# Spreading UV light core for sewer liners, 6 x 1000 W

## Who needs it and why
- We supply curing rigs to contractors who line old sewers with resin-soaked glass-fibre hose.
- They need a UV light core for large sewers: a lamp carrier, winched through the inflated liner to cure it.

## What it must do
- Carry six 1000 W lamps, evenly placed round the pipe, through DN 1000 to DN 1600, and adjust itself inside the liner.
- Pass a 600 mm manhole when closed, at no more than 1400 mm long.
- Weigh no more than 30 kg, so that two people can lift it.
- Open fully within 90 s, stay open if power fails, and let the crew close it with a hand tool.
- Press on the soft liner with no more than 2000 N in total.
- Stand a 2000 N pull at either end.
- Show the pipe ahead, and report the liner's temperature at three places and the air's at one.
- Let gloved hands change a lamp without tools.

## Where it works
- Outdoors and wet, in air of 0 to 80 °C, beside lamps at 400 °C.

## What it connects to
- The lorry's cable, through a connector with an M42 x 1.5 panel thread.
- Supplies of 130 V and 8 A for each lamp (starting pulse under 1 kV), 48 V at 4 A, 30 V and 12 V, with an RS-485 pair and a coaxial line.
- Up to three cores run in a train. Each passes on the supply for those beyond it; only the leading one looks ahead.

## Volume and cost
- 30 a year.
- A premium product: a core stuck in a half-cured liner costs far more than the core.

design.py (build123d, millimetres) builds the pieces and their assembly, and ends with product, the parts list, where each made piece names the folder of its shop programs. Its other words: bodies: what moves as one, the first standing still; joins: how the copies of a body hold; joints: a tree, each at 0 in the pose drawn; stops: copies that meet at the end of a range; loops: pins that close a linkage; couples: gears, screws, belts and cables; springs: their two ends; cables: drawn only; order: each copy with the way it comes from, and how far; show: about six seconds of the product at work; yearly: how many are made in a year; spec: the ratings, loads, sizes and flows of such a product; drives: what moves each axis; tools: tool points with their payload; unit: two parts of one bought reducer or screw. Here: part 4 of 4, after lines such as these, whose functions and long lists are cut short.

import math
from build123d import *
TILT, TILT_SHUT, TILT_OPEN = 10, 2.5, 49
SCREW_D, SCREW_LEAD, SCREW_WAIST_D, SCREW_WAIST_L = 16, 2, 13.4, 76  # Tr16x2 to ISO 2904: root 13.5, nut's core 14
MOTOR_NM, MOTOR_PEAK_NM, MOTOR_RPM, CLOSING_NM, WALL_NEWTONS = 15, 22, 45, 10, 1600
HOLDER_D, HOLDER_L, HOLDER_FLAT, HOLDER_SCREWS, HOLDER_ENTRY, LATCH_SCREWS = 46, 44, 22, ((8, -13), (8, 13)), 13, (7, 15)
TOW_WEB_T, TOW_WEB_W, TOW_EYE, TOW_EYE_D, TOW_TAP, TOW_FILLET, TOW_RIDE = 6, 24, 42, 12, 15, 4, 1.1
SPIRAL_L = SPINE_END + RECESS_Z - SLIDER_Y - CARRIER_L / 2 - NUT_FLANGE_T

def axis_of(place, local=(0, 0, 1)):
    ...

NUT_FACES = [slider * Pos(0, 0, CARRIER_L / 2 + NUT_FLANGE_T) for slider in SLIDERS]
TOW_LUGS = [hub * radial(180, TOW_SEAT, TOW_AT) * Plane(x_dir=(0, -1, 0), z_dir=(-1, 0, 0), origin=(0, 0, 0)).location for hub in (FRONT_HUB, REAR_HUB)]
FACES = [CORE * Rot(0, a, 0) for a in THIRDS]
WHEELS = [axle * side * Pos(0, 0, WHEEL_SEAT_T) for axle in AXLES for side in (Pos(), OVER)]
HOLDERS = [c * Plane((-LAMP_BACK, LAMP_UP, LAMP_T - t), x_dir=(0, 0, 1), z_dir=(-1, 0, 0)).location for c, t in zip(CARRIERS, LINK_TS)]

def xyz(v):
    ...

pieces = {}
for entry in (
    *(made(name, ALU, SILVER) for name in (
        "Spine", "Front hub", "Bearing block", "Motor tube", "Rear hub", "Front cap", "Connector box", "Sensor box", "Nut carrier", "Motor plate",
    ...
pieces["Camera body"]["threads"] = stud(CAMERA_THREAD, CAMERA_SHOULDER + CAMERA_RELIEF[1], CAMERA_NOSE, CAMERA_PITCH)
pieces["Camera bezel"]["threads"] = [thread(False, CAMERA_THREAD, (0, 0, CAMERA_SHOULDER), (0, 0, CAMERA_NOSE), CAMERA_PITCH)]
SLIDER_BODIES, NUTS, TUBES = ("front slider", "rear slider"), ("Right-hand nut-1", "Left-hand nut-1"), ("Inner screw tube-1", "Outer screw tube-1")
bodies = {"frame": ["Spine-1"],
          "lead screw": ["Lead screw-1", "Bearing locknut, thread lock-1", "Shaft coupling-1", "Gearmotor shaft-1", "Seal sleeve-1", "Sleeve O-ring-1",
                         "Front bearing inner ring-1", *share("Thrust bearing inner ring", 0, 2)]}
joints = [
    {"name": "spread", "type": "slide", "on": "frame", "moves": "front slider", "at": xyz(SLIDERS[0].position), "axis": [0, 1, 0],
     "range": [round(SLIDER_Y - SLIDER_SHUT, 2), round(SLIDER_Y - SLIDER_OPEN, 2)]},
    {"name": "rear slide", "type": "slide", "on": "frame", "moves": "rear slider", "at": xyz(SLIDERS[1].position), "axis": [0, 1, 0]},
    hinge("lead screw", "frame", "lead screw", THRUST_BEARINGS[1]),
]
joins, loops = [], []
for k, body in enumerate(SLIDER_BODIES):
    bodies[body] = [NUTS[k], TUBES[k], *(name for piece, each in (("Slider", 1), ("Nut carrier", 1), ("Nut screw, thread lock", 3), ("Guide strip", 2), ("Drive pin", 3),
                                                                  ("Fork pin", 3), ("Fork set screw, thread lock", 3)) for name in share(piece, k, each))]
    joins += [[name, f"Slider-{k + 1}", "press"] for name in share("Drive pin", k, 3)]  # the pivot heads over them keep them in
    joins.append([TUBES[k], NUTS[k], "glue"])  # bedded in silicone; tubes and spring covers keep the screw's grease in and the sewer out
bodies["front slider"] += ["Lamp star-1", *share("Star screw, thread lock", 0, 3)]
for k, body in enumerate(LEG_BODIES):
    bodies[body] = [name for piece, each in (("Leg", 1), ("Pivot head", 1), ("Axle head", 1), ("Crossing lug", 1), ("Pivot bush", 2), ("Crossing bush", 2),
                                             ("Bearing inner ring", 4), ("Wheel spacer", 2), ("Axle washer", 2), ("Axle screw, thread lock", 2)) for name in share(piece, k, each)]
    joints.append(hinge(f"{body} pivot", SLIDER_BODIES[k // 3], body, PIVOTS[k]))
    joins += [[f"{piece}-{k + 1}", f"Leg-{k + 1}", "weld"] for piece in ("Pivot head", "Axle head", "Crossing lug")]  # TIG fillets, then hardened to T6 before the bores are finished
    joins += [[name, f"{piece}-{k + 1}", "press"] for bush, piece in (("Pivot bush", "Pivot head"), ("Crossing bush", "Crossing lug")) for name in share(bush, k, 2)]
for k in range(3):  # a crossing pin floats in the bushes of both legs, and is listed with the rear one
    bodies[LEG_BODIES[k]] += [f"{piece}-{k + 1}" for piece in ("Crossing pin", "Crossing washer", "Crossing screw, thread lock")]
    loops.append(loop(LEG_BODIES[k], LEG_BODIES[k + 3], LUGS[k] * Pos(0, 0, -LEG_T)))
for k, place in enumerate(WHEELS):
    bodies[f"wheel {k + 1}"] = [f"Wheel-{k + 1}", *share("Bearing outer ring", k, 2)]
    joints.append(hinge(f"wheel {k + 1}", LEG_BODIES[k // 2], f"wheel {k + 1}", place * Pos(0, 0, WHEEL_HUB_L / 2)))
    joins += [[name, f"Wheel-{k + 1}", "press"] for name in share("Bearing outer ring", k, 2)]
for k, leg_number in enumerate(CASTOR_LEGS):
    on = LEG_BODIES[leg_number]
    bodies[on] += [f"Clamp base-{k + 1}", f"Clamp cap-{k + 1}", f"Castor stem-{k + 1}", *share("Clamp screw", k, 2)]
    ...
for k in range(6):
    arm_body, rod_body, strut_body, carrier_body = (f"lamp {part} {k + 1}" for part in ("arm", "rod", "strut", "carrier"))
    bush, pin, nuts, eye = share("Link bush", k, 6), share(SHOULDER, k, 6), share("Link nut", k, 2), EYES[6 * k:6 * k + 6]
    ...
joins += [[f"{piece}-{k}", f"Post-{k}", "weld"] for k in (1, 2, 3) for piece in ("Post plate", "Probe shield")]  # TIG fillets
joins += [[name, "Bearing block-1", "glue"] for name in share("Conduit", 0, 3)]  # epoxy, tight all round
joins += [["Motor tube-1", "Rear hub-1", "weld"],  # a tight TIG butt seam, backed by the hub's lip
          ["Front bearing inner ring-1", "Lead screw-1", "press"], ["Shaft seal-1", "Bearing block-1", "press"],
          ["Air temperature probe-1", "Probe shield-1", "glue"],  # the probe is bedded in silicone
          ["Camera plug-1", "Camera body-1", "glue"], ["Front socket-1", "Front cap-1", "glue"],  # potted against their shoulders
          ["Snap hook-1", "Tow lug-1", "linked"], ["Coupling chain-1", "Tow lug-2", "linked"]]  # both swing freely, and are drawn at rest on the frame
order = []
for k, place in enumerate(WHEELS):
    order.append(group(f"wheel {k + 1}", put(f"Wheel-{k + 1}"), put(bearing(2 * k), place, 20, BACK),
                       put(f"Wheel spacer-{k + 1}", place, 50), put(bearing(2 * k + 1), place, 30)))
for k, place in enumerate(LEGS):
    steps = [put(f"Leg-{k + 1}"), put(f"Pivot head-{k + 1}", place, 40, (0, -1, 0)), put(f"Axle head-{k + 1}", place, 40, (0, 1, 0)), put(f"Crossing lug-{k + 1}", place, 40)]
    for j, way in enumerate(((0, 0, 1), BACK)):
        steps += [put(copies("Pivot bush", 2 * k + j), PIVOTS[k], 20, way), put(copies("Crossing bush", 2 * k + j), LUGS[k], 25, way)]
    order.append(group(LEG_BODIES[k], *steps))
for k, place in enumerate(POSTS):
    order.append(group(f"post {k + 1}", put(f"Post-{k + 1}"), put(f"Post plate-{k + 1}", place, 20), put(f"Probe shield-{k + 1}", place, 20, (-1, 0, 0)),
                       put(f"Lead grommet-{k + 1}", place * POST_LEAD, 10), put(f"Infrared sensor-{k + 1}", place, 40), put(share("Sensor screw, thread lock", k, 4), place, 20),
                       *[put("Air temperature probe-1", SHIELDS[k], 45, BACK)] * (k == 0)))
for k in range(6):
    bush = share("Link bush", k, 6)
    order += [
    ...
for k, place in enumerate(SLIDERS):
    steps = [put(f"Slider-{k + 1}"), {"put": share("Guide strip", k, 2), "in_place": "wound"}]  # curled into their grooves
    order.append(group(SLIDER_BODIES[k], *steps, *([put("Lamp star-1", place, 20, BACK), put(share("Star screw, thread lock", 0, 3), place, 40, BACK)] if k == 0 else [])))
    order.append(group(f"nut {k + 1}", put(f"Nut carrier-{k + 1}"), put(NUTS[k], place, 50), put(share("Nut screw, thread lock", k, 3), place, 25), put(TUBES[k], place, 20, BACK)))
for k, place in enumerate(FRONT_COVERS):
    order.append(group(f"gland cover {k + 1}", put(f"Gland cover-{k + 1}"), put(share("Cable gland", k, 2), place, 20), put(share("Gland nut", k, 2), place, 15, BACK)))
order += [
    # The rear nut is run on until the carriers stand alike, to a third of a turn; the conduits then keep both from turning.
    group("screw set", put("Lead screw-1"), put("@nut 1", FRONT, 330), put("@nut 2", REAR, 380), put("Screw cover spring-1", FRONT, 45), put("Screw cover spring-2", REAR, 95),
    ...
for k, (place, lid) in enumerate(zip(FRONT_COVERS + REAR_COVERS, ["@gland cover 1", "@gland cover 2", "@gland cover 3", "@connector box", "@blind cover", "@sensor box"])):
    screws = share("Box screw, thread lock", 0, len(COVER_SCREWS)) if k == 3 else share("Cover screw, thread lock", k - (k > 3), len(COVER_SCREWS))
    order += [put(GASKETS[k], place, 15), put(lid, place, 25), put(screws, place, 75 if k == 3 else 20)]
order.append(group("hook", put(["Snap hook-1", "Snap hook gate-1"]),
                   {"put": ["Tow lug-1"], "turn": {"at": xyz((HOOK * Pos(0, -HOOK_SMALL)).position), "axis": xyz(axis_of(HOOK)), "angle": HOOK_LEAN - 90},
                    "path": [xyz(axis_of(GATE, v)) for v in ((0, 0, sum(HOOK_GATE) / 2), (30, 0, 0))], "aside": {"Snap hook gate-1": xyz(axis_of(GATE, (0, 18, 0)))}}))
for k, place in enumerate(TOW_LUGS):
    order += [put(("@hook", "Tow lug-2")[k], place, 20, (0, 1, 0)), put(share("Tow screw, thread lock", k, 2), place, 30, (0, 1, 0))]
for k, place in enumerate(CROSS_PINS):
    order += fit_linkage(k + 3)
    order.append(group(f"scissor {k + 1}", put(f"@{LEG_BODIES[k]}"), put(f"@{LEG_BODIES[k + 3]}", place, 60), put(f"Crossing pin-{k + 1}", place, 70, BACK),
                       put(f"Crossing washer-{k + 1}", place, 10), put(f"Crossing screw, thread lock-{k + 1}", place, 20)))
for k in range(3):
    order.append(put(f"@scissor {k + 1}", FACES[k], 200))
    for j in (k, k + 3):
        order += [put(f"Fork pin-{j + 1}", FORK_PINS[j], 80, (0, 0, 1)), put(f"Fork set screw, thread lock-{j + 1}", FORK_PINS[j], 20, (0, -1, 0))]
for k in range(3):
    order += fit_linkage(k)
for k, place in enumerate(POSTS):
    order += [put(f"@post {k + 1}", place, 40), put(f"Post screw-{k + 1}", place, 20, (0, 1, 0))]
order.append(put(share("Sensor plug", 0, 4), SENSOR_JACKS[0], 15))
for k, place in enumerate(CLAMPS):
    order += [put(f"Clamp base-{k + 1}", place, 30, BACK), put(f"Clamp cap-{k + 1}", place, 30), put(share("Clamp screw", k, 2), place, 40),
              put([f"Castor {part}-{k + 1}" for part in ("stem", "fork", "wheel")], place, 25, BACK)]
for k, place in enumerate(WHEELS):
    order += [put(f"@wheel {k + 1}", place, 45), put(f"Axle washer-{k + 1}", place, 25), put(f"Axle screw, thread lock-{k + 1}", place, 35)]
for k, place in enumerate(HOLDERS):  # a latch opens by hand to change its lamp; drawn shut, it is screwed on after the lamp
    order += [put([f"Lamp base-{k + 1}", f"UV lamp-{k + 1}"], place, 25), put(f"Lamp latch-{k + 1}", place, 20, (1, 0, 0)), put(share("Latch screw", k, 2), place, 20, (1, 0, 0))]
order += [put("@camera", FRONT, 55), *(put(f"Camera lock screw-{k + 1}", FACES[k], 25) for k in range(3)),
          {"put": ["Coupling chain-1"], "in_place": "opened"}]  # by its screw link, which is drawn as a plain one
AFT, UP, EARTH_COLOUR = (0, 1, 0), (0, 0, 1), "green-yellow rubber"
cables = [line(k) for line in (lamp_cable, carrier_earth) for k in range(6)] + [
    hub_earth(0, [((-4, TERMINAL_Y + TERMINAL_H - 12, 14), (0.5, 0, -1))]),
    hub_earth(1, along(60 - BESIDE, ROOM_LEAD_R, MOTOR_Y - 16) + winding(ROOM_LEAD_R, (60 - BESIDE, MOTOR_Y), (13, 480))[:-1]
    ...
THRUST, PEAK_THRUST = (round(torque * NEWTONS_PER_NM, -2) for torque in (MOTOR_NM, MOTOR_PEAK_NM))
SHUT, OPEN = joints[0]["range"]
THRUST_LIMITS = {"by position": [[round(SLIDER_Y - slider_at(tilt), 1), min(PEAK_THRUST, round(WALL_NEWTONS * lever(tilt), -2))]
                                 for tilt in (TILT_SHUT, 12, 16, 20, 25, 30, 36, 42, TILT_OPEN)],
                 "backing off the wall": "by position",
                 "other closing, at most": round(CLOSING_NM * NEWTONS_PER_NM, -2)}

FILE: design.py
product = {
    "name": "Spreading UV light core for sewer pipe rehabilitation, 6 x 1000 W",
    "yearly": 30,
    "pieces": pieces,
    "bodies": bodies,
    "joins": joins,
    "joints": joints,
    "loops": loops,
    "couples": [{"follows": "lead screw", "drive": "spread", "ratio": -360 / SCREW_LEAD, "between": ["Lead screw-1", NUTS[0]], "unit": True},
                {"follows": "rear slide", "drive": "lead screw", "ratio": SCREW_LEAD / 360, "between": [NUTS[1], "Lead screw-1"], "unit": True, "left": True}],
    "stops": [{"joint": "spread", "at": at, "between": ["Drive pin-1", "Spine-1"]} for at in (SHUT, OPEN)],
    "drives": [{"joint": "spread", "by": ["Gearmotor-1", "Gearmotor shaft-1"], "rated": THRUST, "peak": PEAK_THRUST, "speed": MOTOR_RPM * SCREW_LEAD / 60, "limits": THRUST_LIMITS}],
    "springs": [{"copy": f"Screw cover spring-{k + 1}", "from": [body, xyz(place.position)], "to": ["frame", xyz((place * Pos(0, 0, SPIRAL_L)).position)]}
                for k, (body, place) in enumerate(zip(SLIDER_BODIES, NUT_FACES))],
    "cables": cables,
    "order": order,
    "show": [{"move": {"spread": SHUT}, "seconds": 0.7}, {"move": {"spread": OPEN}, "seconds": 2.5}, {"light": True, "seconds": 0.5},
             {"move": {f"wheel {k + 1}": math.copysign(360, axis_of(FACES[k // 2 % 3]).cross(Vector(AFT)).dot(axis_of(place))) for k, place in enumerate(WHEELS)}, "seconds": 1.5, "steady": True},
             {"move": {"spread": 0}, "seconds": 1.5}],
    "tools": [{"on": f"Lamp holder-{k + 1}", "at": xyz((place * Pos(0, 0, HOLDER_L)).position), "payload_kg": 0} for k, place in enumerate(HOLDERS)],
    "spec": {"grams": 30000, "size": [1220, 700, 625], "volts": 130, "watts": 6000, "use": "outdoor, wet", "celsius": [0, 80],
             "hot": {f"UV lamp-{k + 1}": 400 for k in range(6)},
             "loads": [{"on": f"Tow lug-{k + 1}", "newtons": 2000, "way": xyz(axis_of(place, (1, 0, 0))), "at": xyz((place * Pos(0, TOW_EYE)).position)}
                       for k, place in enumerate(TOW_LUGS)],
             "work": [{"drive": "spread", "by": "motor", "out": "rear leg 2 pivot", "travel": TILT_OPEN - TILT_SHUT, "newtons": 90000, "rated": THRUST}]},
}
